Builders of small assembly machines need an electric cylinder to replace guided air cylinders that press, lift and place parts. Air gives them two end positions and little control of force. They want to set position, speed and force from a servo drive, and the tool must neither turn nor tilt.

The cylinder works two shifts a day, one full out-and-back cycle every ten seconds, in a dusty hall. Stations stand side by side, so width is scarce. Fitters must be able to regrease it and change its motor on the machine. The control needs a 24 V signal at each end of travel.

It must fit what is already there:

- Machine frame: four M5 screws on 144 x 40 mm, around an open window.
- Tools: M5 screws on 120 x 30 mm or 40 x 30 mm.
- Motor, from stock: 230 V, 100 W, 3,000 rpm, 0.32 N m rated, 0.95 N m peak; 38 mm square; pilot 30 mm, four M4 on a 46 mm circle, shaft 8 x 25 mm. It is 122 mm long with its optional 0.32 N m holding brake.

| Need | Target or limit |
|---|---|
| Yearly volume | 500 |
| Working stroke | at least 180 mm |
| Speed | at least 180 mm/s |
| Continuous thrust | at least 300 N |
| Jam load, push or pull | 1,300 N without damage |
| Side load on the tool, fully out | 25 N |
| Hanging load held without power | 150 N |
| Size retracted, with motor | 640 x 175 x 60 mm |
| Mass with motor | at most 5 kg |
| Ambient | 0 to 40 °C, dust |
| Factory cost without motor | at most 400 euros |

# The design

**One small motor, two demands**

The motor is given, so thrust and speed pull against each other through the travel per turn. With a ball screw at about 90% efficiency, a 4 mm lead gives 0.32 x 2π x 0.9 / 0.004 = 452 N at the nut. I allow about 100 N for wiper, bushes and seals, which leaves 350 N. At 3,000 rpm it travels 50 x 4 = 200 mm/s. A 5 mm lead gives 362 N at the nut and only some 260 N at the tool; a 3 mm lead gives 150 mm/s. Each misses a target, so 4 mm it is, driven 1:1.

A plain trapezoidal screw would hold its load by friction and cost less. At perhaps 35% efficiency, though, the same motor gives 176 N. The ball screw wins, but it runs back under load, so I need the motor's brake. It holds 0.32 x 2π / (0.004 x 0.9) = 560 N. I let a hanging load use no more than a third of that, about 185 N.

Peak torque gives 1,340 N at the nut, a little over the jam load asked for. I size the structure for 1,500 N both ways.

**In line, because the neighbours are close**

Folding the motor back beside the barrel would save length. Across the narrow side it needs 52 + 38 = 90 mm, and I have 60. Along the wide side it meets a guide rod; moving the guides out to clear it makes the mounting plate about 196 mm long against 175. So everything stands on one axis: motor, coupling, bearings, barrel, mounting plate, tooling plate. The stack is 122 + 55 + 8 + 21 + 317 + 10 + 18 + 24 = 575 mm.

The stroke is 200 mm, with 2 mm of overtravel at each end before a polyurethane bumper stops the ram.

**Keeping the tool straight**

A key in the barrel alone could stop rotation. With the 0.5 mm of play it needs to slide, the end of a 130 mm tooling plate would swing about 0.7 mm each way. Two 12 mm hardened guide rods, 104 mm apart in flanged ball bushes, do the job instead. With 30 N sideways at full stroke, each rod carries 15 N on a 230 mm lever: 3,450 N mm / 170 mm³ = 20 N/mm². They bend about 0.3 mm; 10 mm rods would bend twice that. At 290 mm long, their ends still stand 18 mm beyond the bushes at the outer stop.

I keep a small acetal key on the piston as well. It holds the ball nut's grease nipple on the port's side, and its play leaves the guiding to the rods.

**Barrel and ram**

The ball nut's flange is 40 mm across, so the bore is 42 mm. A 52 mm square outside leaves room for 5 mm deep switch slots, and screw channels fit in the corners. The section is about 1,000 mm²; at 317 mm long it weighs 0.86 kg in aluminium and 2.5 kg in steel, which would break the mass limit. At 500 a year the barrel takes about 160 m of profile. An extrusion die gives slots, keyways and screw channels in one pass, where milling from solid would need an undercut cutter along every slot. Bore and ends are then machined.

The nut bolts to an aluminium piston with four M4 screws. The push rod is a C45 tube, 25 mm outside and 17 mm inside, because the screw runs up into it. Its smallest section, at the thread relief, is 100 mm²: 15 N/mm² at 1,500 N. It is ground, hard chromed, and runs in a bought composite bush behind a single-lip wiper.

The screw's free end would otherwise hang loose in the tube when retracted. An acetal bush on its tip limits the side play to 0.15 mm in all.

A zinc-plated C45 rod end joins rod and tooling plate. Its round collar sits in a round seat, so it may stop at any angle when screwed home. Cone-point set screws in spotted dimples lock both rod joints.

**Where the thrust turns round**

Two angular contact bearings, 10 x 26 x 8, stand back to back in the bearing block. A lock nut clamps their inner rings between steel spacers. The outer rings need clamping too, and simple stacked tolerances would leave them either loose or crushed. I put a laminated shim under the retainer's spigot and peel it until the retainer stands 0.03 to 0.08 mm off the block. The tie screws close that gap. I estimate 5 kN on the rings and 165 N/mm² in the retainer beside its M3 threads, where only 1 mm of wall remains to the centre hole; at the widest gap it is about 265 N/mm². 6061-T6 would see about 255 there, past its yield of about 240, so the retainer is made of the slightly stiffer 7075-T6, which yields above 400 but costs more. That is the price of a thin retainer, and it makes the shim a fitting job.

**Plates, housing and small parts**

Both plates, the block and the coupling housing are milled from 6061-T6 bar, the retainer from 7075-T6, and all are anodised; 500 a year does not pay for casting tools and the bores need machining anyway. The mounting plate's three axes are bored in one set-up, so that rod and guides run parallel. The front cap, piston, rod end and tip bush are turned. The access cover is laser-cut sheet. Bumpers are cut with a steel-rule die.

I buy the rolled ball screw, bearings, ball bushes, rod bush, wiper, vent filter, jaw coupling and magnetic switches. A ground screw would cost more and bring no target nearer.

**Putting it together**

The nut stays on its screw. The piston, rear bumper, tip bush, push rod and rod end go on first, then the bearing block with its spacers and lock nut. The barrel, with its vent filter pressed in, slides over the ram, and the retainer closes the rear with four long tie screws. The front cap passes over the rod end, followed by the mounting plate and ball bushes. The tooling plate comes down with its guide rods; I stroke it before tightening, so that the rods find their own line. Housing, coupling and motor go on last, and the coupling is clamped through the housing's window.

For greasing, the ram is parked 5 mm out. The nut's nipple then stands behind a plugged port in the barrel. Port and coupling window face a narrow side, the one with the motor's plugs. On a broad side, a neighbour at the 60 mm limit would leave only 4 mm in front of the port.

**Against the brief**

- Volume of 500: the chosen processes suit it.
- Stroke: met, 200 mm.
- Speed: met, 200 mm/s at rated speed.
- Continuous thrust: 350 N expected; the friction allowance is to be tested.
- Jam load: to be tested. At 1,500 N the push rod sees only 15 N/mm², but the mounting plate sees some 225 N/mm² beside its switch notches if the barrel's help is left out, close to the alloy's yield of about 240. That leaves out the stress rise at the notches' corners. Before release I must work the plate out with notches and barrel together, and make it thicker or of 7075-T6 if it would yield. The retainer's stress is an estimate too, but even with all 1,500 N on top of the 8 kN at the widest gap, its 265 N/mm² grows to about 315, under the 400 at which 7075-T6 still holds.
- Side load: met for strength at 30 N. Total sway and turn of the tool, including bush play, are to be tested.
- Hanging load: met; 150 N and the ram's own 20 N or so stay under the 185 N I allow.
- Size: met, 575 x 156 x 52 mm.
- Mass: met, 4.5 kg.
- Dust and temperature: to be tested. The wiper cleans the rod. The guide rods have none, and no seals are specified for their ball bushes yet; I must order them sealed. Each outward stroke takes about 0.1 litre of air into the barrel, and an open hole would draw in dust with it, so the barrel breathes through a sintered disc of 10 mm, sunk into its narrow side. I order the disc to pass that air in one second at 0.1 bar at most: 0.01 N/mm² on the rod's 491 mm² costs about 5 N of thrust. How soon it clogs is part of the test.
- Frame, tool and motor faces: met, with the given patterns.
- End signals: one switch at each end trips at the stroke's end; the field through the wall is to be tested.
- Duty: the cycle makes about 2.3 km a day. I plan 1 g of grease every 100 km, about 43 working days; to be tested. The life of screw and bearings under thrust has yet to be calculated.
- Service: met. Neighbours on the broad sides cover neither the grease port nor the coupling window. One at the 175 mm limit on the narrow side still leaves 61 mm in front of the port and 67 mm in front of the window, enough for an angled nozzle and a hexagon key.
- Cost: not costed, so the 400 euros aren't shown; all parts and assembly must be priced before release. The extruded barrel, rolled screw, bought bushes and bar stock serve it.

Two dangers remain. Without its brake the ram falls under load, also when a fitter takes the motor off. Before that he must let the ram down to its stop or prop the tool, and the manual must say so. And the plates close to 16 mm at the inner stop, where they can pinch a hand, so the machine must guard the gap.

design.py (build123d, millimetres) builds the pieces and their assembly, and ends with product, the parts list, where each made piece names the folder of its shop programs. Its other words: bodies: what moves as one, the first standing still; joins: how the copies of a body hold; joints: a tree, each at 0 in the pose drawn; holds_by: the pair that keeps a setting, or hand, or load; flexible: thin and springy; stops: copies that meet at the end of a range; couples: gears, screws, belts and cables; order: each copy with the way it comes from, and how far; show: about six seconds of the product at work; stands: false if it is held, hung or bolted down; mounted: what a wall, door or bench holds; carries: the load of its use; yearly: how many are made in a year; spec: the ratings, loads, sizes and flows of such a product. Part 1 of 2:

FILE: design.py
"""Guided inline servo electric cylinder, size 50, stroke 200: upright and retracted, motor down."""
import math

from build123d import *


STROKE, OVERTRAVEL = 200, 2
RATED_THRUST, STATIC_THRUST = 350, 1500  # N: what the motor moves all day, and what the structure (not the brake) bears
SLIP = 0.02  # a spigot is this much under its bore
EDGE = 0.5  # chamfer of edges and lead-ins
PITCH = {2.5: 0.45, 3: 0.5, 4: 0.7, 5: 0.8, 6: 1}  # ISO coarse threads
CLEAR = {2.5: 2.9, 3: 3.4, 4: 4.5, 6: 6.6, 12: 12.5}
CAP_HEAD = {3: (5.5, 2.5), 4: (7, 3), 6: (10, 5)}  # ISO 4762: head, key
CBORE_D, CBORE_DEPTH = 7.5, 4.5  # for M4 heads
LOW_HEAD_H, LOW_HEAD_KEY = 2.8, 2.5  # DIN 7984 M4

# Servo motor; its face is servo 40. The machine's drive fuses it, and its power plug earths the cylinder
MOTOR_W, MOTOR_L, MOTOR_FLANGE_T, MOTOR_R = 38, 122, 6, 3
MOTOR_FLUTE, MOTOR_FLUTE_R, MOTOR_BLEND_R = 6.4, 3.3, 3
MOTOR_PILOT_D, MOTOR_PILOT_H, MOTOR_PCD = 30, 2.5, 46
SHAFT_D, SHAFT_L, ROTOR_L = 8, 25, 60
SOCKET_W, SOCKET_OUT, SOCKET_R, SOCKET_BEVEL = 19, 28, 2, 1
PLUG_W, PLUG_H, PLUG_DEPTH, PIN_D, PIN_PITCH = 13, 7, 3, 1, 3
POWER_SOCKET = [(MOTOR_W / 2, 34), (SOCKET_OUT, 45), (SOCKET_OUT, 61), (MOTOR_W / 2, 61)]
ENCODER_SOCKET = [(MOTOR_W / 2, 0), (20.5, 0), (SOCKET_OUT, 10), (MOTOR_W / 2, 24)]

# Coupling housing and its cover
HOUSING_W, HOUSING_L, HOUSING_R = 40, 55, 3
HOUSING_BORE_L, HOUSING_HOLE_D, HOUSING_PCD = 49, 12, 24
REGISTER_D, REGISTER_H = 32, 2  # centres the housing on the retainer
COVER_W, COVER_H, COVER_T, COVER_R, COVER_GAP = 29, 39, 1.5, 2, 0.2
COVER_SCREWS = [(-11.5, -15), (11.5, 15)]
CSK_D = 5  # countersunk M2.5
PRY_D = 4.4
WINDOW_W, WINDOW_H, WINDOW_R = 20, 32, 5.5
MOTOR_THREAD_L, COVER_THREAD_L, HOUSING_THREAD_L = 9.2, 5.3, 7

# Jaw coupling with clamp hubs
COUPLING_D, HUB_L, SPIDER_T, SPIDER_RING_D = 25, 10, 10, 12
CLAMP_X, CLAMP_SEAT, SLIT_W = 8, 3.5, 1

# Barrel
BARREL_W, BARREL_L, BARREL_R = 52, 317, 4
BORE_D, BORE_LEAD_IN = 42, 1
KEYWAY_W, KEYWAY_SPAN, KEYWAY_ANGLE = 6.5, 47, 45  # two opposite: one takes the piston's key, the other passes air
TIE_PITCH, TIE_THREAD_L = 42, 13
SLOT_PITCH, SLOT_MOUTH, SLOT_LIP, SLOT_W, SLOT_DEPTH, SLOT_R = 28, 3, 1, 4.4, 5, 0.5  # for 4 mm switches
PANEL_W, PANEL_R = 18.5, 25.5  # the barrel's round wall shows in the middle of each face
PORT_Z, PORT_SEAT_D, PORT_PLUG_D, PORT_PLUG_H, PORT_PLUG_KEY = 20, 8.5, 8, 1.5, 2.5
PORT_D, PORT_SEAT_DEPTH, PORT_THREAD_L = 5, 1, 3.5  # M5 grease port, for a 3 mm needle nozzle
VENT_D, VENT_DROP = 8, 8
FILTER_D, FILTER_T, FILTER_SEAT_DEPTH, FILTER_TIGHT = 10, 2, 2.5, 0.04  # a sintered disc, pressed into the vent
SWITCH_W, SWITCH_L, SWITCH_Z, SWITCH_LEAD_D, SWITCH_LEAD_L = 4, 22, 11, 2.6, 7
SWITCH_REACH = 4  # a switch trips when the magnet's middle comes this near its own

# Bearing block and retainer
BLOCK_T, RETAINER_T = 21, 8
BLOCK_SPIGOT_H, RETAINER_SPIGOT_H, SHOULDER_D = 3, 2.5, 22
NIP = 0.05  # the retainer stands this far (0.03 to 0.08) off the block; the tie screws spring it shut, with about 5 kN on the outer rings
SHIM_OD, SHIM_ID, SHIM_T = 25.9, 19.1, 0.55  # laminated, and peeled from 1 mm until that gap is left
BEARING_ID, BEARING_OD, BEARING_W, INNER_RING_D, OUTER_RING_ID = 10, 26, 8, 15.1, 15.2  # bearing 7000
SPACER_D, SPACER_ID, SPACER_L = 14.5, 10.1, 4  # a full shoulder on each side of the inner rings
LOCK_NUT_D, LOCK_NUT_H, RETAINER_HOLE_D = 18, 8, 19

# Ball screw with a standard screw end 10, and its nut
SCREW_D, LEAD, SCREW_L = 12, 4, 290
JOURNAL_L, JOURNAL_THREAD_L, DRIVE_END_L = 36, 16, 15
TIP_D, TIP_L = 8, 10
TIP_BUSH_L, TIP_BUSH_D, TIP_BUSH_ID, TIP_BUSH_FLATS = 7, 16.9, 8.05, 15.5
CLIP_T, CLIP_GROOVE_D, CLIP_GROOVE_W = 0.8, 7.6, 0.9  # DIN 471
NUT_D, NUT_BODY_L, NUT_FLANGE_D, NUT_FLANGE_T, NUT_FLATS, NUT_PCD = 24, 30, 40, 10, 30, 32
OIL_THREAD_L, OIL_HOLE_D = 6, 2
NIPPLE_D, NIPPLE_L, NIPPLE_AF, NIPPLE_HEAD_H = 6, 5.5, 7, 3  # DIN 3405 A M6

# Piston, measured from its seat on the nut's flange
PISTON_D, PISTON_L = 41, 56
NUT_BORE_L, NUT_THREAD_L = 36, 11.5
MAGNET_Z, MAGNET_W, MAGNET_ID, MAGNET_GAP = 1, 10, 38, 1
KEY_Z, KEY_L, KEY_W, KEY_H, KEY_SEAT_R = 25, 16, 6, 5, 18
WEAR_Z, WEAR_W, WEAR_ID, RING_GAP = 36, 10, 39, 3
GROOVE_PLAY, WEAR_PLAY = 0.2, 0.15
AIR_HOLE_D, AIR_HOLE_Z = 4, 32.5

# Bumpers of polyurethane, 90 Shore A
BUMPER_OD, BUMPER_ID, BUMPER_T = 40, 31, 4
REAR_BUMPER_ID, REAR_BUMPER_T, HEAD_NOTCH_W = 15, 5, 6.8  # its notches grip the piston screws' heads

# Push rod and rod end
ROD_D, ROD_PROUD, LOCK_DROP = 25, 4.5, 4
ROD_PLAY = 0.07  # 25 f7 once it is chromed
ROD_ID, FINE = 17, 1  # bore, and the pitch of the fine threads
ROD_THREAD_D, END_THREAD_D, END_PILOT_D = 22, 18, 18.5
PILOT_L, THREAD_L, RELIEF_W, RELIEF_DEPTH = 8, 12, 2, 0.8  # both joints of the push rod
ROD_TAP_L = PILOT_L + THREAD_L + 3 * FINE
DIMPLE_D = 2.5  # a set screw's seat, spotted through its tapped hole once the joint is tight
COLLAR_D, COLLAR_H, FLATS = ROD_D - 0.2, 15, 22
ROD_FLATS_Z, ROD_FLATS_L = 27, 10  # for a spanner; they stop short of the rod bush
STUD_D, STUD_PITCH, STUD_L, STUD_CHAMFER = 12, 1.5, 20, 1
STUD_RELIEF_D, STUD_RELIEF_W = 9.8, 3
ROD_NUT_AF, ROD_NUT_H = 18, 6  # ISO 8675
WASHER_OD, WASHER_ID, WASHER_T = 24, 13, 2.5  # ISO 7089

# Front cap, measured from the barrel's front face
CAP_L, CAP_COLLAR_D, CAP_COLLAR_T = 35, 45, 3
CAP_BOSS_D, CAP_BOSS_H = BUMPER_ID - 0.4, 1.5  # centres the front bumper
ROD_BUSH_D, ROD_BUSH_L, ROD_BUSH_DROP, ROD_BUSH_GAP, ROD_BUSH_TIGHT = 28, 20, 4, 0.3, 0.06
CAP_SHOULDER_D, CAP_MOUTH_D, CAP_LEAD_IN = 26, 28.7, 1  # the bush is pressed in from the inner end, up to the shoulder
SEAL_D, SEAL_ID, SEAL_H, SEAL_LIP_H = 33, 26.4, 5, 3  # the lip stays behind the push rod's set screw
SEAL_SQUEEZE, LIP_SQUEEZE = 0.4, 0.2
AIR_GROOVE_D, AIR_GROOVE_W = 38, 3

# Mounting plate and ball bushes (LM12, square flange)
MOUNT_L, MOUNT_T, CORNER, MOUNT_HOLES, ROD_HOLE_D = 156, 10, 3, (144, 40), 27
LIP_CHAMFER = 1.5  # room for the wiper's lip under the rod hole
NOTCH_W, NOTCH_DEPTH = 5.4, 5.5
NOTCH_R = 1.6  # a 3 mm cutter leaves the corners round
GUIDE_PITCH, GUIDE_D, GUIDE_L = 104, 12, 290
GUIDE_THREAD_L, GUIDE_SOCKET = 14, 6
GUIDE_SOCKET_D = GUIDE_D + 0.2  # the rods line up with their bushes before they are tightened
BUSH_D, BUSH_L, BUSH_FLANGE_W, BUSH_FLANGE_D, BUSH_FLANGE_T, BUSH_PCD, BUSH_SINK = 21, 46, 32, 42, 6, 32, 4.1
POCKET_W, POCKET_R, POCKET_DEPTH = 32.5, 2.75, BUSH_FLANGE_T + 0.2  # the flanges stay just under the mounting face
BUSH_NUT_AF, BUSH_NUT_H, BUSH_NUT_FLANGE = 7, 4.6, (10, 1)

# Tooling plate
TOOL_L, TOOL_W, TOOL_T, TOOL_GAP = 131, 43, 24, 18
TOOL_HOLE_PITCH, TOOL_HOLE_ROWS = 40, 30
TOOL_THREAD_L = 10
WELL_D, GUIDE_CBORE_D = 30, 11
WELL_DEPTH, GUIDE_CBORE_DEPTH = 15.5, 13
COLLAR_SEAT_D, COLLAR_SEAT_DEPTH = 25.5, ROD_PROUD + COLLAR_H - TOOL_GAP  # takes the rod end at any angle

# Heights in the product
Z_RETAINER = MOTOR_L + HOUSING_L
Z_WINDOW = MOTOR_L + HOUSING_L / 2
Z_COUPLING = MOTOR_L + SHAFT_L - EDGE + SPIDER_T / 2
Z_BLOCK = Z_RETAINER + RETAINER_T + NIP
Z_BEARINGS = Z_RETAINER + RETAINER_T + RETAINER_SPIGOT_H + SHIM_T
Z_SCREW = Z_BEARINGS + 2 * BEARING_W + SPACER_L
Z_BARREL = Z_BLOCK + BLOCK_T
Z_NUT = Z_BARREL + BLOCK_SPIGOT_H + OVERTRAVEL + REAR_BUMPER_T
Z_NIPPLE = Z_NUT + NUT_FLANGE_T / 2
Z_PISTON = Z_NUT + NUT_FLANGE_T
Z_FAR_SWITCH = Z_PISTON + MAGNET_Z + STROKE + SWITCH_REACH + (MAGNET_W - SWITCH_L) / 2
Z_ROD = Z_PISTON + NUT_BORE_L
Z_MOUNT = Z_BARREL + BARREL_L
Z_FACE = Z_MOUNT + MOUNT_T
Z_BUSH = Z_FACE - POCKET_DEPTH + BUSH_FLANGE_T
Z_ROD_END = Z_FACE + ROD_PROUD
Z_TOOL = Z_FACE + TOOL_GAP
Z_TOP = Z_TOOL + TOOL_T
ROD_L = Z_ROD_END - Z_ROD
SEAT_L = RETAINER_SPIGOT_H + SHIM_T + 2 * BEARING_W - NIP
GREASE_STROKE = Z_BARREL + PORT_Z - Z_NIPPLE  # parked this far out (5 mm), the keyed ram holds the nut's nipple behind the port


def corners(width, height):
    return [(i * width / 2, j * height / 2) for i, j in ((1, 1), (-1, 1), (-1, -1), (1, -1))]


def bolt_circle(diameter):
    """Four places on the diagonals."""
    side = diameter * math.cos(math.radians(45))
    return corners(side, side)


TIES = corners(TIE_PITCH, TIE_PITCH)
GUIDES = [(-GUIDE_PITCH / 2, 0), (GUIDE_PITCH / 2, 0)]
SPARE_NUT_HOLES = [(-NUT_PCD / 2, 0), (NUT_PCD / 2, 0)]
PISTON_HOLES = [(i * NUT_PCD / 2, j * NUT_PCD / 2) for i, j in ((1, 0), (0, 1), (-1, 0), (0, -1))]
BUSH_SCREWS = [(guide + x, y) for guide, _ in GUIDES for x, y in bolt_circle(BUSH_PCD)]
TOOL_HOLES = corners(3 * TOOL_HOLE_PITCH, TOOL_HOLE_ROWS) + corners(TOOL_HOLE_PITCH, TOOL_HOLE_ROWS)
UP = (Align.CENTER, Align.CENTER, Align.MIN)
DOWN = (Align.CENTER, Align.CENTER, Align.MAX)


def underside(z=0):
    return Plane((0, 0, z), x_dir=(1, 0, 0), z_dir=(0, 0, -1))


def on_front(distance, z, x=0):
    """A place at that distance in front of the axis, facing outward."""
    return Location((x, -distance, z), (90, 0, 0))


def core_depth(size, thread):
    """A blind hole is drilled three pitches deeper than its thread."""
    return thread + 3 * PITCH[size]


def tapped_hole(size, thread):
    """What drill and tap take out of a face at z = 0."""
    core, depth = (size - PITCH[size]) / 2, core_depth(size, thread)
    point = core * math.tan(math.radians(20))
    with BuildPart(mode=Mode.PRIVATE) as hole:
        with BuildSketch(Plane.XZ):
            Polygon((0, 0), (0, -depth - point), (core, -depth), (core, -thread), (size / 2, -thread), (size / 2, 0), align=None)
        revolve(axis=Axis.Z)
    return hole.part


def dimple():
    """A 90 degree spot in a face at z = 0."""
    with BuildPart(mode=Mode.PRIVATE) as spot:
        Cone(0, DIMPLE_D / 2, DIMPLE_D / 2, align=DOWN)
    return spot.part


def make_ring(outer, inner, height, gap=0):
    with BuildPart() as ring:
        with BuildSketch():
            Circle(outer / 2)
            Circle(inner / 2, mode=Mode.SUBTRACT)
            if gap:
                Rectangle(gap, outer, align=(Align.CENTER, Align.MIN), mode=Mode.SUBTRACT)
        extrude(amount=height)
    return ring.part


# ---------------------------------------------------------------- made pieces

def make_tooling_plate():
    thread = tapped_hole(5, TOOL_THREAD_L)
    with BuildPart() as plate:
        Box(TOOL_L, TOOL_W, TOOL_T, align=UP)
        chamfer(plate.edges().filter_by(Axis.Z), CORNER)
        chamfer(plate.edges().group_by(Axis.Z)[-1], EDGE)
        with Locations((0, 0, TOOL_T)):
            CounterBoreHole(CLEAR[STUD_D] / 2, WELL_D / 2, WELL_DEPTH)
            with Locations(*GUIDES):
                CounterBoreHole(CLEAR[6] / 2, GUIDE_CBORE_D / 2, GUIDE_CBORE_DEPTH)
            with Locations(*TOOL_HOLES):
                add(thread, mode=Mode.SUBTRACT)
        with Locations(*GUIDES):
            Cylinder(GUIDE_SOCKET_D / 2, GUIDE_SOCKET, align=UP, mode=Mode.SUBTRACT)
        Cylinder(COLLAR_SEAT_D / 2, COLLAR_SEAT_DEPTH, align=UP, mode=Mode.SUBTRACT)
    return plate.part


def make_mounting_plate():
    with BuildPart() as plate:
        Box(MOUNT_L, BARREL_W, MOUNT_T, align=UP)
        chamfer(plate.edges().filter_by(Axis.Z), CORNER)
        chamfer(plate.edges().group_by(Axis.Z)[-1], EDGE)
        with BuildSketch():  # the switches slide into the barrel through these notches
            with Locations(*corners(SLOT_PITCH, BARREL_W)):
                RectangleRounded(NOTCH_W, 2 * NOTCH_DEPTH, NOTCH_R)
        extrude(amount=MOUNT_T, mode=Mode.SUBTRACT)
        with BuildSketch(Plane.XY.offset(MOUNT_T)):
            with Locations(*GUIDES):
                RectangleRounded(POCKET_W, POCKET_W, POCKET_R)
        extrude(amount=-POCKET_DEPTH, mode=Mode.SUBTRACT)
        with Locations((0, 0, MOUNT_T)):
            with Locations(*GUIDES):
                Hole(BUSH_D / 2)  # centres a flanged LM12 bush
            with Locations(*BUSH_SCREWS):
                Hole(CLEAR[4] / 2)
            with Locations(*corners(*MOUNT_HOLES)):
                Hole(5 / 2)
            with Locations(*TIES):
                CounterBoreHole(CLEAR[4] / 2, CBORE_D / 2, CBORE_DEPTH)
        with Locations(underside()):
            CounterBoreHole(ROD_HOLE_D / 2, CAP_COLLAR_D / 2, CAP_COLLAR_T)
        with Locations((0, 0, CAP_COLLAR_T)):
            Cone(ROD_HOLE_D / 2 + LIP_CHAMFER, ROD_HOLE_D / 2, LIP_CHAMFER, align=UP, mode=Mode.SUBTRACT)
    return plate.part


def barrel_section(bore):
    face = BARREL_W / 2
    with BuildSketch() as side:  # what one face loses: its panel and two switch slots
        with Locations((0, face)):
            Trapezoid(PANEL_W, SLOT_DEPTH, 45, rotation=180, align=(Align.CENTER, Align.MIN))
        Circle(PANEL_R, mode=Mode.SUBTRACT)
        with Locations((-SLOT_PITCH / 2, face - SLOT_LIP), (SLOT_PITCH / 2, face - SLOT_LIP)):
            Rectangle(SLOT_MOUTH, 2 * SLOT_LIP)
            RectangleRounded(SLOT_W, SLOT_DEPTH - SLOT_LIP, SLOT_R, align=(Align.CENTER, Align.MAX))
    with BuildSketch() as section:
        RectangleRounded(BARREL_W, BARREL_W, BARREL_R)
        with PolarLocations(0, 4):
            add(side.sketch, mode=Mode.SUBTRACT)
        Circle(bore / 2, mode=Mode.SUBTRACT)
        RectangleRounded(KEYWAY_W, KEYWAY_SPAN, SLOT_R, rotation=KEYWAY_ANGLE, mode=Mode.SUBTRACT)
        with Locations(*TIES):  # screw channels at the core size of M4
            Circle((4 - PITCH[4]) / 2, mode=Mode.SUBTRACT)
    return section.face()


def make_barrel():
    section = barrel_section(BORE_D)
    with BuildPart() as barrel:
        extrude(section, BARREL_L, dir=(0, 0, 1))
        Cone(BORE_D / 2 + BORE_LEAD_IN, BORE_D / 2, BORE_LEAD_IN, align=UP, mode=Mode.SUBTRACT)  # leads the wear ring in
        with Locations(underside(), Plane.XY.offset(BARREL_L)):
            with Locations(*TIES):
                Hole(4 / 2, TIE_THREAD_L)
        with Locations(Plane.YZ.offset(PANEL_R)):  # a narrow side of the product, clear of close neighbours
            with Locations((0, PORT_Z)):
                CounterBoreHole(PORT_D / 2, PORT_SEAT_D / 2, PORT_SEAT_DEPTH, PANEL_R)
            with Locations((0, BARREL_L - VENT_DROP)):
                CounterBoreHole(VENT_D / 2, FILTER_D / 2, FILTER_SEAT_DEPTH, PANEL_R)
    return barrel.part


def make_bearing_block():
    with BuildPart() as block:
        with BuildSketch():
            RectangleRounded(BARREL_W, BARREL_W, BARREL_R)
        extrude(amount=BLOCK_T)
        Cylinder((BORE_D - SLIP) / 2, BLOCK_T + BLOCK_SPIGOT_H, align=UP)
        chamfer(block.edges().group_by(Axis.Z)[-1], EDGE)
        with Locations(underside()):
            CounterBoreHole(SHOULDER_D / 2, BEARING_OD / 2, SEAT_L)  # housing seat 7000
        with Locations(*TIES):
            Hole(CLEAR[4] / 2)
    return block.part


def make_bearing_retainer():
    thread = tapped_hole(3, HOUSING_THREAD_L)
    with BuildPart() as retainer:
        with BuildSketch():
            RectangleRounded(BARREL_W, BARREL_W, BARREL_R)
        extrude(amount=RETAINER_T)
        Cylinder((BEARING_OD - SLIP) / 2, RETAINER_T + RETAINER_SPIGOT_H, align=UP)  # clamps shim and outer rings
        Cylinder((REGISTER_D - SLIP) / 2, REGISTER_H, align=DOWN)
        Hole(RETAINER_HOLE_D / 2)
        with Locations((0, 0, RETAINER_T)):
            Cylinder(SHOULDER_D / 2, RETAINER_SPIGOT_H, align=UP, mode=Mode.SUBTRACT)
        with Locations(underside()):
            with Locations(*TIES):
                CounterBoreHole(CLEAR[4] / 2, CBORE_D / 2, CBORE_DEPTH)
        with Locations(underside(-REGISTER_H)):
            with Locations(*bolt_circle(HOUSING_PCD)):
                add(thread, mode=Mode.SUBTRACT)
    return retainer.part


def make_coupling_housing():
    motor_thread, cover_thread = tapped_hole(4, MOTOR_THREAD_L), tapped_hole(2.5, COVER_THREAD_L)
    with BuildPart() as housing:
        with BuildSketch():
            RectangleRounded(HOUSING_W, HOUSING_W, HOUSING_R)
        extrude(amount=HOUSING_L)
        with Locations(underside()):  # servo 40 input
            CounterBoreHole(HOUSING_HOLE_D / 2, MOTOR_PILOT_D / 2, HOUSING_BORE_L)
            with Locations(*bolt_circle(MOTOR_PCD)):
                add(motor_thread, mode=Mode.SUBTRACT)
        with Locations((0, 0, HOUSING_L)):
            Hole(REGISTER_D / 2, REGISTER_H)
            with Locations(*bolt_circle(HOUSING_PCD)):
                Hole(CLEAR[3] / 2)
        front = Plane((0, -HOUSING_W / 2, HOUSING_L / 2), x_dir=(1, 0, 0), z_dir=(0, -1, 0))
        with BuildSketch(front):  # the cover's seat, with a notch to pry it out
            RectangleRounded(COVER_W + 2 * COVER_GAP, COVER_H + 2 * COVER_GAP, COVER_R + COVER_GAP)
            with Locations((0, -COVER_H / 2)):
                Circle(PRY_D / 2)
        extrude(amount=-COVER_T, mode=Mode.SUBTRACT)
        with BuildSketch(front):
            RectangleRounded(WINDOW_W, WINDOW_H, WINDOW_R)
        extrude(amount=-HOUSING_W / 2, mode=Mode.SUBTRACT)
        with Locations(front.offset(-COVER_T)):
            with Locations(*COVER_SCREWS):
                add(cover_thread, mode=Mode.SUBTRACT)
    return housing.part


def make_access_cover():
    with BuildPart() as cover:
        with BuildSketch():
            RectangleRounded(COVER_W, COVER_H, COVER_R)
        extrude(amount=COVER_T)
        with Locations(*[(x, y, COVER_T) for x, y in COVER_SCREWS]):
            CounterSinkHole(CLEAR[2.5] / 2, CSK_D / 2, counter_sink_angle=90)
    return cover.part


def make_piston():
    """Its key and set screw face -Y; in the barrel they are turned to the keyway."""
    thread = tapped_hole(4, NUT_THREAD_L)
    with BuildPart() as piston:
        Cylinder(PISTON_D / 2, PISTON_L, align=UP)
        chamfer(piston.edges().filter_by(GeomType.CIRCLE), EDGE)
        for z, width, root in ((MAGNET_Z, MAGNET_W, MAGNET_ID), (WEAR_Z, WEAR_W, WEAR_ID)):
            with BuildSketch(Plane.XY.offset(z)):
                Circle(BORE_D / 2)
                Circle(root / 2, mode=Mode.SUBTRACT)
            extrude(amount=width + GROOVE_PLAY, mode=Mode.SUBTRACT)
        with Locations(underside()):
            CounterBoreHole(ROD_THREAD_D / 2, NUT_D / 2, NUT_BORE_L)
            with Locations(*PISTON_HOLES):
                add(thread, mode=Mode.SUBTRACT)
        with Locations((0, 0, PISTON_L)):
            Hole(ROD_D / 2, PILOT_L)
        with BuildSketch(Plane.XZ.offset(KEY_SEAT_R)):
            with Locations((0, KEY_Z)):
                SlotOverall(KEY_L, KEY_W, rotation=90)
        extrude(amount=KEY_H, mode=Mode.SUBTRACT)
        with Locations(on_front(PISTON_D / 2, PISTON_L - PILOT_L / 2)):  # the set screw's thread
            Hole(4 / 2, PISTON_D / 2)
        with Locations(Rot(Z=180) * on_front(PISTON_D / 2, AIR_HOLE_Z)):  # the push rod breathes into the free keyway
            Hole(AIR_HOLE_D / 2, PISTON_D / 2)
    return piston.part


def make_guide_key():
    with BuildPart() as key:
        with BuildSketch():
            SlotOverall(KEY_L, KEY_W, rotation=90)
        extrude(amount=KEY_H)
    return key.part


def make_push_rod():
    seat = dimple()
    with BuildPart() as rod:
        with Locations((0, 0, THREAD_L)):
            Cylinder((ROD_D - ROD_PLAY) / 2, ROD_L - THREAD_L, align=UP)
        chamfer(rod.edges().filter_by(GeomType.CIRCLE), EDGE)
        Cylinder(ROD_THREAD_D / 2 - RELIEF_DEPTH, THREAD_L, align=UP)
        Cylinder(ROD_THREAD_D / 2, THREAD_L - RELIEF_W, align=UP)
        chamfer(rod.edges().group_by(Axis.Z)[0], RELIEF_DEPTH)
        with Locations((0, 0, ROD_L)):
            CounterBoreHole(ROD_ID / 2, END_PILOT_D / 2, PILOT_L)
            Hole(END_THREAD_D / 2, ROD_TAP_L)
        with BuildSketch(Plane.XZ):
            with Locations((0, ROD_L - LOCK_DROP)):
                Circle(3 / 2)
        extrude(amount=ROD_D, mode=Mode.SUBTRACT)
        with Locations((0, FLATS, ROD_FLATS_Z), (0, -FLATS, ROD_FLATS_Z)):
            Box(ROD_D, FLATS, ROD_FLATS_L, mode=Mode.SUBTRACT)
        with Locations(Rot(Z=KEYWAY_ANGLE) * on_front((ROD_D - ROD_PLAY) / 2, THREAD_L + PILOT_L / 2)):
            add(seat, mode=Mode.SUBTRACT)
    return rod.part


def make_rod_end():
    seat = dimple()
    with BuildPart() as end:
        Cylinder(COLLAR_D / 2, COLLAR_H, align=UP)
        chamfer(end.edges().filter_by(GeomType.CIRCLE), EDGE)
        with Locations((0, FLATS), (0, -FLATS)):
            Box(ROD_D, FLATS, COLLAR_H, align=UP, mode=Mode.SUBTRACT)
        Cylinder(STUD_RELIEF_D / 2, COLLAR_H + STUD_RELIEF_W, align=UP)
        with Locations((0, 0, COLLAR_H + STUD_L)):
            Cylinder(STUD_D / 2, STUD_L - STUD_RELIEF_W, align=DOWN)
        chamfer(end.edges().group_by(Axis.Z)[-1], STUD_CHAMFER)
        Cylinder((END_PILOT_D - SLIP) / 2, PILOT_L - EDGE, align=DOWN)
        Cylinder(END_THREAD_D / 2 - RELIEF_DEPTH, PILOT_L + RELIEF_W, align=DOWN)
        with Locations((0, 0, -PILOT_L - RELIEF_W)):
            Cylinder(END_THREAD_D / 2, THREAD_L - RELIEF_W, align=DOWN)
        chamfer(end.edges().group_by(Axis.Z)[0], RELIEF_DEPTH)
        with Locations(on_front((END_PILOT_D - SLIP) / 2, -LOCK_DROP)):
            add(seat, mode=Mode.SUBTRACT)
    return end.part


def make_front_cap():
    with BuildPart() as cap:
        Cylinder((BORE_D - SLIP) / 2, CAP_L, align=DOWN)
        chamfer(cap.edges().group_by(Axis.Z)[0], EDGE)
        Cylinder(CAP_BOSS_D / 2, CAP_L + CAP_BOSS_H, align=DOWN)
        Cylinder((CAP_COLLAR_D - SLIP) / 2, CAP_COLLAR_T, align=UP)
        with Locations((0, 0, CAP_COLLAR_T)):
            CounterBoreHole(CAP_SHOULDER_D / 2, SEAL_D / 2, SEAL_H)
        with Locations((0, 0, -ROD_BUSH_DROP - ROD_BUSH_L)):
            Cylinder(ROD_BUSH_D / 2, ROD_BUSH_L, align=UP, mode=Mode.SUBTRACT)
            Cone(CAP_MOUTH_D / 2, ROD_BUSH_D / 2, CAP_LEAD_IN, align=DOWN, mode=Mode.SUBTRACT)
            with Locations((0, 0, -CAP_LEAD_IN)):
                Cylinder(CAP_MOUTH_D / 2, CAP_L, align=DOWN, mode=Mode.SUBTRACT)
        with BuildSketch(Plane.XY.offset(-VENT_DROP)):  # air passes from the barrel's keyways to its vent by this groove
            Circle(BORE_D / 2)
            Circle(AIR_GROOVE_D / 2, mode=Mode.SUBTRACT)
        extrude(amount=AIR_GROOVE_W / 2, both=True, mode=Mode.SUBTRACT)
    return cap.part


def make_guide_rod():
    thread = tapped_hole(6, GUIDE_THREAD_L)
    with BuildPart() as rod:
        Cylinder(GUIDE_D / 2, GUIDE_L, align=DOWN)  # rod LM12
        chamfer(rod.edges().filter_by(GeomType.CIRCLE), EDGE)
        add(thread, mode=Mode.SUBTRACT)
    return rod.part


def make_spacer():
    return make_ring(SPACER_D, SPACER_ID, SPACER_L)


def make_tip_bush():
    with BuildPart() as bush:
        Cylinder(TIP_BUSH_D / 2, TIP_BUSH_L, align=UP)
        chamfer(bush.edges().filter_by(GeomType.CIRCLE), EDGE)
        Hole(TIP_BUSH_ID / 2)
        Box(TIP_BUSH_FLATS, ROD_ID, TIP_BUSH_L, align=UP, mode=Mode.INTERSECT)  # two flats pass air and grease
    return bush.part


def make_bumper():
    return make_ring(BUMPER_OD, BUMPER_ID, BUMPER_T)


def make_rear_bumper():
    """It covers the back of the nut's flange and stands 2.2 proud of the screw heads."""
    with BuildPart() as bumper:
        with BuildSketch():
            Circle(NUT_FLANGE_D / 2)
            Rectangle(NUT_FLANGE_D, NUT_FLATS, mode=Mode.INTERSECT)
            Circle(REAR_BUMPER_ID / 2, mode=Mode.SUBTRACT)
            with PolarLocations(NUT_PCD, 4, 45):
                SlotCenterToCenter(NUT_PCD, HEAD_NOTCH_W, mode=Mode.SUBTRACT)
        extrude(amount=REAR_BUMPER_T)
    return bumper.part


# ---------------------------------------------------------------- bought parts

def make_motor():
    with BuildPart() as motor:
        with BuildSketch(Plane.XY.offset(MOTOR_L)):
            RectangleRounded(MOTOR_W, MOTOR_W, MOTOR_R)
            with Locations(*bolt_circle(MOTOR_PCD)):
                Circle(CLEAR[4] / 2, mode=Mode.SUBTRACT)
        extrude(amount=-MOTOR_FLANGE_T)
        with BuildSketch() as body:  # fluted corners let the screws pass
            Rectangle(MOTOR_W, MOTOR_W)
            with Locations(*corners(MOTOR_W, MOTOR_W)):
                RectangleRounded(2 * MOTOR_FLUTE, 2 * MOTOR_FLUTE, MOTOR_FLUTE_R, mode=Mode.SUBTRACT)
            fillet(body.vertices().filter_by(lambda v: max(abs(v.X), abs(v.Y)) > MOTOR_W / 2 - EDGE), MOTOR_BLEND_R)
        extrude(amount=MOTOR_L - MOTOR_FLANGE_T)
        with BuildSketch(Plane.XZ):
            Polygon(*POWER_SOCKET, align=None)
            Polygon(*ENCODER_SOCKET, align=None)
        sockets = extrude(amount=SOCKET_W / 2, both=True)
        top = sockets.bounding_box().max.Z
        fillet(motor.edges().filter_by(Axis.X).filter_by_position(Axis.Z, top - EDGE, top + EDGE), SOCKET_R)
        hood = motor.faces().filter_by(GeomType.PLANE).filter_by(lambda face: 0.1 < face.normal_at().Z < 0.9)
        chamfer(hood.edges().filter_by(Plane.XZ), SOCKET_BEVEL)
        slopes = [face for face in motor.faces().filter_by(GeomType.PLANE) if -0.9 < face.normal_at().Z < -0.1]
        with BuildSketch(*[Plane(face.center(), x_dir=(0, 1, 0), z_dir=face.normal_at()) for face in slopes]):
            RectangleRounded(PLUG_W, PLUG_H, 1)  # six pins each: phases, earth and brake above, encoder below
            with GridLocations(PIN_PITCH, PIN_PITCH, 3, 2):
                Circle(PIN_D / 2, mode=Mode.SUBTRACT)
        extrude(amount=-PLUG_DEPTH, mode=Mode.SUBTRACT)
        with Locations((0, 0, MOTOR_L)):
            Cylinder(MOTOR_PILOT_D / 2, MOTOR_PILOT_H, align=UP)
            Hole(SHAFT_D / 2 + 0.1, ROTOR_L + 0.1)
    return motor.part


def make_motor_shaft():
    with BuildPart() as shaft:
        with Locations((0, 0, SHAFT_L)):
            Cylinder(SHAFT_D / 2, SHAFT_L + ROTOR_L, align=DOWN)
        chamfer(shaft.edges().group_by(Axis.Z)[-1], EDGE)
    return shaft.part


def coupling_sectors(count, start):
    """Eighths of the coupling's face: its jaws, or the spider's teeth between them."""
    half = COUPLING_D * math.tan(math.radians(45 / 2))
    with BuildSketch() as sectors:
        with PolarLocations(0, count, start):
            Polygon((0, 0), (COUPLING_D, -half), (COUPLING_D, half), align=None)
        Circle(COUPLING_D / 2, mode=Mode.INTERSECT)
    return sectors.sketch


def make_coupling_hub():
    jaws = coupling_sectors(2, 90)
    with BuildPart() as hub:
        Cylinder(COUPLING_D / 2, HUB_L, align=UP)
        with BuildSketch(Plane.XY.offset(HUB_L)):
            add(jaws)
            Circle(SPIDER_RING_D / 2 + 0.3, mode=Mode.SUBTRACT)
        extrude(amount=SPIDER_T - 1)
        Hole(SHAFT_D / 2)
        with Locations((COUPLING_D / 2, 0, 0)):  # slit
            Box(COUPLING_D, SLIT_W, HUB_L, align=UP, mode=Mode.SUBTRACT)
        with Locations(on_front(COUPLING_D / 2, HUB_L / 2, CLAMP_X)):
            CounterBoreHole(CLEAR[3] / 2, 3, COUPLING_D / 2 - CLAMP_SEAT, COUPLING_D / 2)
            Hole(3 / 2)
    return hub.part


def make_spider():
    teeth = coupling_sectors(4, 45)
    with BuildPart() as spider:
        with BuildSketch():
            add(teeth)
            Circle(SPIDER_RING_D / 2)
            Circle(SHAFT_D / 2 + 0.3, mode=Mode.SUBTRACT)
        extrude(amount=SPIDER_T / 2, both=True)
    return spider.part


def make_ball_screw():
    with BuildPart() as screw:
        Cylinder(SCREW_D / 2, SCREW_L, align=UP)  # the ball track is drawn plain
        Cylinder(TIP_D / 2, SCREW_L + TIP_L, align=UP)
        Cylinder(BEARING_ID / 2, JOURNAL_L, align=DOWN)
        Cylinder(SHAFT_D / 2, JOURNAL_L + DRIVE_END_L, align=DOWN)
        ends = screw.edges().filter_by(GeomType.CIRCLE).sort_by(Axis.Z)
        chamfer([ends[0], ends[-1]], EDGE)
        with BuildSketch(Plane.XY.offset(SCREW_L + TIP_BUSH_L)):
            Circle(TIP_D)
            Circle(CLIP_GROOVE_D / 2, mode=Mode.SUBTRACT)
        extrude(amount=CLIP_GROOVE_W, mode=Mode.SUBTRACT)
    return screw.part


def make_ball_nut():
    with BuildPart() as nut:
        with BuildSketch():
            Circle(NUT_FLANGE_D / 2)
            Rectangle(NUT_FLANGE_D, NUT_FLATS, mode=Mode.INTERSECT)
            with Locations(*bolt_circle(NUT_PCD), *SPARE_NUT_HOLES):
                Circle(CLEAR[4] / 2, mode=Mode.SUBTRACT)
        extrude(amount=-NUT_FLANGE_T)
        Cylinder(NUT_D / 2, NUT_BODY_L, align=UP)
        chamfer(nut.edges().group_by(Axis.Z)[-1], EDGE)
        Hole(SCREW_D / 2)
        with Locations(Plane.XZ.offset(NUT_FLATS / 2) * Pos(0, -NUT_FLANGE_T / 2)):  # oil hole
            CounterBoreHole(OIL_HOLE_D / 2, NIPPLE_D / 2, OIL_THREAD_L, NUT_FLATS / 2)
    return nut.part


def make_lock_nut():
    with BuildPart() as nut:
        Cylinder(LOCK_NUT_D / 2, LOCK_NUT_H, align=DOWN)
        chamfer(nut.edges().group_by(Axis.Z)[-1], (LOCK_NUT_D - SPACER_D) / 2)
        Hole(BEARING_ID / 2)
        with PolarLocations(LOCK_NUT_D / 2, 4):  # spanner slots
            Box(3, 3, LOCK_NUT_H, align=DOWN, mode=Mode.SUBTRACT)
    return nut.part


def make_circlip():
    with BuildPart() as clip:
        with BuildSketch():
            with Locations((0, 0.3)):
                Circle(5)
            with Locations((-2.1, -5), (2.1, -5)):  # lugs with plier holes
                RectangleRounded(2.4, 3.4, 0.8)
                Circle(0.6, mode=Mode.SUBTRACT)
            Circle(CLIP_GROOVE_D / 2, mode=Mode.SUBTRACT)
            Rectangle(1.8, TIP_D, align=(Align.CENTER, Align.MAX), mode=Mode.SUBTRACT)
        extrude(amount=CLIP_T)
    return clip.part


def make_ball_bush():
    with BuildPart() as bush:
        with BuildSketch():
            Circle(BUSH_FLANGE_D / 2)
            Rectangle(BUSH_FLANGE_W, BUSH_FLANGE_W, mode=Mode.INTERSECT)
        extrude(amount=-BUSH_FLANGE_T)
        Cylinder(BUSH_D / 2, BUSH_L, align=DOWN)
        chamfer(bush.edges().group_by(Axis.Z)[0], EDGE)
        Hole(GUIDE_D / 2 + SLIP)
        with Locations(*bolt_circle(BUSH_PCD)):
            CounterBoreHole(CLEAR[4] / 2, CBORE_D / 2, BUSH_SINK)
    return bush.part


def make_rod_seal():
    edge, heel, outer, top = ROD_D / 2 - LIP_SQUEEZE, SEAL_ID / 2, SEAL_D / 2 + SEAL_SQUEEZE, SEAL_H + SEAL_LIP_H
    with BuildPart() as seal:
        with BuildSketch(Plane.XZ):  # one thin lip that sheds dirt outward, drawn before rod and seat squeeze it
            Polygon((heel, 0), (outer, 0), (outer, SEAL_H), (heel + 0.8, SEAL_H), (edge + 0.5, top), (edge, top), (heel, SEAL_H), align=None)
        revolve(axis=Axis.Z)
    return seal.part


def make_grease_nipple():
    with BuildPart() as nipple:
        with BuildSketch():
            RegularPolygon(NIPPLE_AF / 2, 6, major_radius=False)
        extrude(amount=NIPPLE_HEAD_H)
        Cylinder(NIPPLE_D / 2, NIPPLE_L, align=DOWN)
        with Locations((0, 0, NIPPLE_HEAD_H)):  # the nozzle seals in this funnel; its check ball is not drawn
            CounterSinkHole(OIL_HOLE_D / 2, 2.5, counter_sink_angle=90)
    return nipple.part


def make_vent_filter():
    with BuildPart() as disc:
        Cylinder((FILTER_D + FILTER_TIGHT) / 2, FILTER_T, align=UP)
    return disc.part


def make_switch():
    """Its screw bears on the slot's floor, y = 0, and lifts it against the slot's lips."""
    height, play, screw_z = SLOT_DEPTH - 0.2, SLOT_W - SWITCH_W, 2
    with BuildPart() as switch:
        with BuildSketch():
            with Locations((0, -play)):
                RectangleRounded(SWITCH_W, SLOT_DEPTH - SLOT_LIP - play, SLOT_R - play / 2, align=(Align.CENTER, Align.MAX))
                Rectangle(SLOT_MOUTH - play, height - play, align=(Align.CENTER, Align.MAX))
        extrude(amount=SWITCH_L)
        with Locations(on_front(0, screw_z)):
            Cylinder(1, play, align=UP)
        with Locations((0, 1.5 - height, SWITCH_L)):  # the two-core lead runs on along the slot to the drive
            Cylinder(SWITCH_LEAD_D / 2, SWITCH_LEAD_L, align=UP)
        with BuildSketch(Plane.XZ.offset(height)):  # clamp screw and lamp
            with Locations((0, screw_z)):
                Circle(1.1)
            with Locations((0, 9)):
                Rectangle(1.6, 2.5)
        extrude(amount=-EDGE, mode=Mode.SUBTRACT)
    return switch.part


def make_socket_screw(size, length, head, height, key):
    with BuildPart() as screw:
        Cylinder(head / 2, height, align=UP)
        Cylinder(size / 2, length, align=DOWN)
        rims = screw.edges().filter_by(GeomType.CIRCLE).sort_by(Axis.Z)
        chamfer([rims[0], rims[-1]], size / 10)
        with BuildSketch(Plane.XY.offset(height)):
            RegularPolygon(key / 2, 6, major_radius=False)
        extrude(amount=-0.55 * size, mode=Mode.SUBTRACT)
    return screw.part


def make_cap_screw(size, length):
    head, key = CAP_HEAD[size]
    return make_socket_screw(size, length, head, size, key)


def make_cover_screw(size=2.5, length=6, key=1.5):
    with BuildPart() as screw:
        Cone(size / 2, CSK_D / 2, (CSK_D - size) / 2, align=DOWN)
        Cylinder(size / 2, length, align=DOWN)
        with BuildSketch():
            RegularPolygon(key / 2, 6, major_radius=False)
        extrude(amount=-1.1, mode=Mode.SUBTRACT)
    return screw.part


def make_set_screw(size, length):
    """ISO 4027, standing with its cone point in a dimple at z = 0."""
    flat = size / 8
    tip = flat - DIMPLE_D / 2
    with BuildPart() as screw:
        with Locations((0, 0, tip)):
            Cylinder(size / 2, length, align=UP)
        chamfer(screw.edges().group_by(Axis.Z)[0], size / 2 - flat)
        chamfer(screw.edges().group_by(Axis.Z)[-1], size / 10)
        with BuildSketch(Plane.XY.offset(tip + length)):
            RegularPolygon(size / 4, 6, major_radius=False)
        extrude(amount=-0.4 * length, mode=Mode.SUBTRACT)
    return screw.part


def make_nut(size, flats, height, flange=None):
    with BuildPart() as nut:
        Cylinder(0.6 * flats, height, align=UP)
        chamfer(nut.edges().group_by(Axis.Z)[-1], 0.09 * flats)
        with BuildSketch():
            RegularPolygon(flats / 2, 6, major_radius=False)
        extrude(amount=height, mode=Mode.INTERSECT)
        if flange:
            Cylinder(flange[0] / 2, flange[1], align=UP)
        Hole(size / 2)
    return nut.part

if __name__ == "__main__":
    outer_ring, inner_ring = make_ring(BEARING_OD, OUTER_RING_ID, BEARING_W), make_ring(INNER_RING_D, BEARING_ID, BEARING_W)
    spacer, switch, ball_bush, guide_rod = make_spacer(), make_switch(), make_ball_bush(), make_guide_rod()
    bush_nut = make_nut(4, BUSH_NUT_AF, BUSH_NUT_H, BUSH_NUT_FLANGE)
    piston_screw = make_socket_screw(4, 20, CAP_HEAD[4][0], LOW_HEAD_H, LOW_HEAD_KEY)
    port_plug = make_socket_screw(PORT_D, PORT_THREAD_L, PORT_PLUG_D, PORT_PLUG_H, PORT_PLUG_KEY)
    bearings = (Z_BEARINGS, Z_BEARINGS + BEARING_W)
    hubs = [Location((0, 0, Z_COUPLING), turn) * Pos(0, 0, -HUB_L - SPIDER_T / 2) for turn in ((0, 0, 0), (180, 0, 90))]
    in_slot = Pos(SLOT_PITCH / 2, SLOT_DEPTH - BARREL_W / 2)
    on_piston = Location((0, 0, Z_PISTON), (0, 0, KEYWAY_ANGLE))
    to_side = Rot(Z=90)  # turns what a fitter must reach from the front to the narrow side with the motor's plugs
    assembly = Compound(children=[
        Pos(0, 0, Z_BARREL) * make_barrel(),  # Barrel-1
        Pos(0, 0, Z_MOUNT) * make_mounting_plate(),  # Mounting plate-1
        Pos(0, 0, Z_BLOCK) * make_bearing_block(),  # Bearing block-1
        Pos(0, 0, Z_RETAINER) * make_bearing_retainer(),  # Bearing retainer-1
        to_side * Pos(0, 0, MOTOR_L) * make_coupling_housing(),  # Coupling housing-1
        to_side * on_front(HOUSING_W / 2 - COVER_T, Z_WINDOW) * make_access_cover(),  # Access cover-1
        Location() * make_motor(),  # Servo motor-1
        Pos(0, 0, MOTOR_L) * make_motor_shaft(),  # Motor shaft-1
        *[place * make_coupling_hub() for place in hubs],  # Coupling hub
        Pos(0, 0, Z_COUPLING) * make_spider(),  # Coupling spider-1
        *[place * on_front(CLAMP_SEAT, HUB_L / 2, CLAMP_X) * make_cap_screw(3, 10) for place in hubs],  # Clamp screw
        Pos(0, 0, Z_SCREW) * make_ball_screw(),  # Ball screw-1
        *[Pos(0, 0, z) * outer_ring for z in bearings],  # Bearing outer ring
        *[Pos(0, 0, z) * inner_ring for z in bearings],  # Bearing inner ring
        Pos(0, 0, Z_BEARINGS - SHIM_T) * make_ring(SHIM_OD, SHIM_ID, SHIM_T),  # Shim ring-1
        *[Pos(0, 0, z - SPACER_L) * spacer for z in (Z_BEARINGS, Z_SCREW)],  # Spacer
        Pos(0, 0, Z_BEARINGS - SPACER_L) * make_lock_nut(),  # Lock nut-1
        Pos(0, 0, Z_SCREW + SCREW_L) * make_tip_bush(),  # Tip bush-1
        Pos(0, 0, Z_SCREW + SCREW_L + TIP_BUSH_L) * make_circlip(),  # Circlip-1
        to_side * Pos(0, 0, Z_PISTON) * make_ball_nut(),  # Ball nut-1
        on_piston * make_piston(),  # Piston-1
        on_piston * on_front(KEY_SEAT_R, KEY_Z) * make_guide_key(),  # Guide key-1
        Pos(0, 0, Z_PISTON + MAGNET_Z) * make_ring(PISTON_D, MAGNET_ID, MAGNET_W, MAGNET_GAP),  # Magnet band-1
        Pos(0, 0, Z_PISTON + WEAR_Z) * make_ring(BORE_D - WEAR_PLAY, WEAR_ID, WEAR_W, RING_GAP),  # Wear ring-1
        Pos(0, 0, Z_ROD) * make_push_rod(),  # Push rod-1
        Pos(0, 0, Z_ROD_END) * make_rod_end(),  # Rod end-1
        Pos(0, 0, Z_TOOL) * make_tooling_plate(),  # Tooling plate-1
        Pos(0, 0, Z_TOP - WELL_DEPTH) * make_ring(WASHER_OD, WASHER_ID, WASHER_T),  # Rod washer-1
        Location((0, 0, Z_TOP - WELL_DEPTH + WASHER_T), (0, 0, -45)) * make_nut(STUD_D, ROD_NUT_AF, ROD_NUT_H),  # Rod nut-1
        *[Pos(x, y, Z_TOOL + GUIDE_SOCKET) * guide_rod for x, y in GUIDES],  # Guide rod
        *[Pos(x, y, Z_BUSH) * ball_bush for x, y in GUIDES],  # Ball bush
        Pos(0, 0, Z_MOUNT) * make_front_cap(),  # Front cap-1
        Pos(0, 0, Z_MOUNT - ROD_BUSH_DROP - ROD_BUSH_L) * make_ring(ROD_BUSH_D + ROD_BUSH_TIGHT, ROD_D, ROD_BUSH_L, ROD_BUSH_GAP),  # Rod bush-1
        Pos(0, 0, Z_MOUNT + CAP_COLLAR_T - SEAL_H) * make_rod_seal(),  # Rod seal-1
        Pos(0, 0, Z_MOUNT - CAP_L - BUMPER_T) * make_bumper(),  # Bumper-1
        to_side * Pos(0, 0, Z_NUT - REAR_BUMPER_T) * make_rear_bumper(),  # Rear bumper-1
        to_side * on_front(NUT_FLATS / 2, Z_NIPPLE) * make_grease_nipple(),  # Grease nipple-1
        to_side * on_front(PANEL_R - PORT_SEAT_DEPTH, Z_BARREL + PORT_Z) * port_plug,  # Port plug-1
        to_side * on_front(PANEL_R - FILTER_SEAT_DEPTH, Z_MOUNT - VENT_DROP) * make_vent_filter(),  # Vent filter-1
        Pos(0, 0, Z_BARREL + SWITCH_Z) * in_slot * switch,  # Switch-1
        Location((0, 0, Z_FAR_SWITCH), (0, 0, 180)) * in_slot * switch,  # Switch-2
        *[Pos(x, y, Z_FACE - CBORE_DEPTH) * make_cap_screw(4, 16) for x, y in TIES],  # Front screw
        *[Pos(x, y) * underside(Z_RETAINER + CBORE_DEPTH).location * make_cap_screw(4, 35) for x, y in TIES],  # Tie screw
        *[Pos(x, y, Z_BUSH - BUSH_SINK) * make_cap_screw(4, 12) for x, y in BUSH_SCREWS],  # Bush screw
        *[Pos(x, y) * underside(Z_MOUNT).location * bush_nut for x, y in BUSH_SCREWS],  # Bush nut
        *[Pos(x, y, Z_TOP - GUIDE_CBORE_DEPTH) * make_cap_screw(6, 16) for x, y in GUIDES],  # Guide screw
        *[Pos(x, y) * underside(Z_NUT).location * piston_screw for x, y in bolt_circle(NUT_PCD)],  # Piston screw
        *[Pos(x, y) * underside(MOTOR_L + HOUSING_BORE_L).location * make_cap_screw(3, 10) for x, y in bolt_circle(HOUSING_PCD)],  # Housing screw
        *[Pos(x, y) * underside(MOTOR_L - MOTOR_FLANGE_T).location * make_cap_screw(4, 14) for x, y in bolt_circle(MOTOR_PCD)],  # Motor screw
        *[to_side * on_front(HOUSING_W / 2, Z_WINDOW + z, x) * make_cover_screw() for x, z in COVER_SCREWS],  # Cover screw
        on_piston * on_front((ROD_D - ROD_PLAY) / 2, PISTON_L - PILOT_L / 2) * make_set_screw(4, 6),  # Piston set screw-1
        on_front((END_PILOT_D - SLIP) / 2, Z_ROD_END - LOCK_DROP) * make_set_screw(3, 4),  # Rod set screw-1
    ])


def copies(name, count):
    return [f"{name}-{n + 1}" for n in range(count)]


def thread_of(male, d, pitch, start, end):
    return {"male": male, "d": d, "pitch": pitch, "from": [0, 0, start], "to": [0, 0, end]}


def threaded(name, grams, male, d, start, end, pitch=None):
    """A bought steel fastener with one thread along its axis."""
    return {"bought": name, "material": "steel", "finish": STEEL_GREY, "grams": grams, "threads": [thread_of(male, d, pitch or PITCH[d], start, end)]}


def put(way, travel, *names):
    return {"put": list(names), "from": way, "travel": travel}


ABOVE, BELOW, FRONT, SIDE = [0, 0, 1], [0, 0, -1], [0, -1, 0], [1, 0, 0]
KEY_SIDE = [math.sin(math.radians(KEYWAY_ANGLE)), -math.cos(math.radians(KEYWAY_ANGLE)), 0]
ALUMINIUM, GREY, STEEL_GREY = "aluminium 6061-T6", "#85857a anodised aluminium", "#8f8f86 steel"
MOTOR = "AC servo motor 40 flange, 230 V 100 W, 3000 rpm, 0.32 N m, with 24 V brake, encoder and plug sockets"
BALL_SCREW = "rolled ball screw 12 x 4 x 290 with flanged ball nut, ends machined, 8.8 kN"
COUPLING = "backlash-free jaw coupling with clamp hubs, 25 x 30, bores 8, 5 N m"
BEARING = "angular contact bearing 7000, 10 x 26 x 8, 30 deg, sealed, matched back to back"
TRAVEL = [-OVERTRAVEL, STROKE + OVERTRAVEL]

product = {
    "name": "Guided servo electric cylinder",
    "yearly": 500,
    "pieces": {
        "Barrel": {"folder": "barrel", "material": "aluminium 6063-T6", "finish": GREY},
        "Mounting plate": {"folder": "mounting_plate", "material": ALUMINIUM, "finish": GREY},
        "Tooling plate": {"folder": "tooling_plate", "material": ALUMINIUM, "finish": GREY},
        "Bearing block": {"folder": "bearing_block", "material": ALUMINIUM, "finish": GREY},
        "Bearing retainer": {"folder": "bearing_retainer", "material": "aluminium 7075-T6", "finish": GREY},
        "Coupling housing": {"folder": "coupling_housing", "material": ALUMINIUM, "finish": GREY},
        "Access cover": {"folder": "access_cover", "material": "aluminium 5052-H32", "finish": GREY},
        "Front cap": {"folder": "front_cap", "material": ALUMINIUM, "finish": "aluminium"},
        "Piston": {"folder": "piston", "material": ALUMINIUM, "finish": "aluminium",
                   "threads": [thread_of(False, ROD_THREAD_D, FINE, NUT_BORE_L, NUT_BORE_L + THREAD_L)]},
        "Push rod": {"folder": "push_rod", "material": "steel C45", "finish": "chrome",
                     "threads": [thread_of(True, ROD_THREAD_D, FINE, 0, THREAD_L - RELIEF_W),
                                 thread_of(False, END_THREAD_D, FINE, ROD_L - ROD_TAP_L, ROD_L - PILOT_L)]},
        "Rod end": {"folder": "rod_end", "material": "steel C45", "finish": "#8f8f86 zinc steel",
                    "threads": [thread_of(True, END_THREAD_D, FINE, -PILOT_L - THREAD_L, -PILOT_L - RELIEF_W),
                                thread_of(True, STUD_D, STUD_PITCH, COLLAR_H + STUD_RELIEF_W, COLLAR_H + STUD_L)]},
        "Guide rod": {"folder": "guide_rod", "material": "hardened shaft steel", "finish": STEEL_GREY},
        "Spacer": {"folder": "spacer", "material": "steel C45", "finish": "blackened steel"},
        "Tip bush": {"folder": "tip_bush", "material": "acetal (POM)", "finish": "white plastic"},
        "Guide key": {"folder": "guide_key", "material": "acetal (POM)", "finish": "white plastic"},
        "Bumper": {"folder": "bumper", "material": "rubber PU", "finish": "black rubber"},
        "Rear bumper": {"folder": "rear_bumper", "material": "rubber PU", "finish": "black rubber"},
        "Servo motor": {"bought": MOTOR, "material": "aluminium and steel", "finish": "#77776c paint", "grams": 630},
        "Motor shaft": {"bought": MOTOR, "material": "steel C45", "finish": "steel", "grams": 46},
        "Coupling hub": {"bought": COUPLING, "material": "aluminium", "finish": "aluminium", "grams": 13,
                         "threads": [{"male": False, "d": 3, "pitch": PITCH[3], "from": [CLAMP_X, SLIT_W / 2, HUB_L / 2],
                                      "to": [CLAMP_X, CLAMP_X, HUB_L / 2]}]},
        "Coupling spider": {"bought": COUPLING, "material": "polyurethane rubber", "finish": "red", "grams": 3},
        "Ball screw": {"bought": BALL_SCREW, "material": "bearing steel", "finish": "bright steel", "grams": 267,
                       "threads": [thread_of(True, SCREW_D, LEAD, 0, SCREW_L),
                                   thread_of(True, BEARING_ID, FINE, -JOURNAL_L, JOURNAL_THREAD_L - JOURNAL_L)]},
        "Ball nut": {"bought": BALL_SCREW, "material": "bearing steel", "finish": "grey steel", "grams": 137,
                     "threads": [thread_of(False, SCREW_D, LEAD, -NUT_FLANGE_T, NUT_BODY_L),
                                 {"male": False, "d": NIPPLE_D, "pitch": PITCH[NIPPLE_D], "from": [0, -NUT_FLATS / 2, -NUT_FLANGE_T / 2],
                                  "to": [0, OIL_THREAD_L - NUT_FLATS / 2, -NUT_FLANGE_T / 2]}]},
        "Bearing outer ring": {"bought": BEARING, "material": "bearing steel 100Cr6", "finish": "ground steel", "grams": 13},
        "Bearing inner ring": {"bought": BEARING, "material": "bearing steel 100Cr6", "finish": "ground steel", "grams": 6},
        "Shim ring": {"bought": "laminated shim ring 19 x 26 x 1, steel, peels in leaves of 0.05", "material": "steel strip, cold rolled",
                      "finish": "steel", "grams": 1},
        # the radial screws that lock this nut are not drawn
        "Lock nut": {"bought": "precision lock nut M10 x 1, 18 x 8, radial screws", "material": "alloy steel 42CrMo4",
                     "finish": "blackened steel", "grams": 10, "threads": [thread_of(False, BEARING_ID, FINE, -LOCK_NUT_H, 0)]},
        "Circlip": {"bought": "shaft circlip DIN 471 8 x 0.8, groove 7.6 x 0.9", "material": "spring steel",
                    "finish": "blackened steel", "grams": 0.2, "flexible": True},
        "Ball bush": {"bought": "linear ball bush 12 x 21 x 46, square flange 32", "material": "bearing steel",
                      "finish": STEEL_GREY, "grams": 90},
        "Rod bush": {"bought": "wrapped composite bush 25 x 28 x 20", "finish": "tin-plated steel", "grams": 19,
                     "material": "mild steel strip with sintered bronze and PTFE lining"},
        "Rod seal": {"bought": "rod wiper seal 25 x 33 x 5/8, single lip", "material": "rubber NBR", "finish": "black rubber", "grams": 2},
        "Wear ring": {"bought": "split piston guide ring 42 x 39 x 10", "material": "acetal (POM)", "finish": "white plastic",
                      "grams": 3, "flexible": True},
        "Magnet band": {"bought": "split piston magnet band 41 x 38 x 10, bonded ferrite, Br 0.24 T, magnetised axially",
                        "material": "rubber-bonded magnet", "finish": "black rubber", "grams": 7, "flexible": True},
        "Grease nipple": {"bought": "funnel grease nipple M6, DIN 3405 A", "material": "steel", "finish": "zinc steel", "grams": 2,
                          "threads": [thread_of(True, NIPPLE_D, PITCH[NIPPLE_D], 0, -NIPPLE_L)]},
        "Port plug": threaded("blanking plug M5, head 8, hexagon socket 2.5", 1, True, PORT_D, 0, -PORT_THREAD_L),
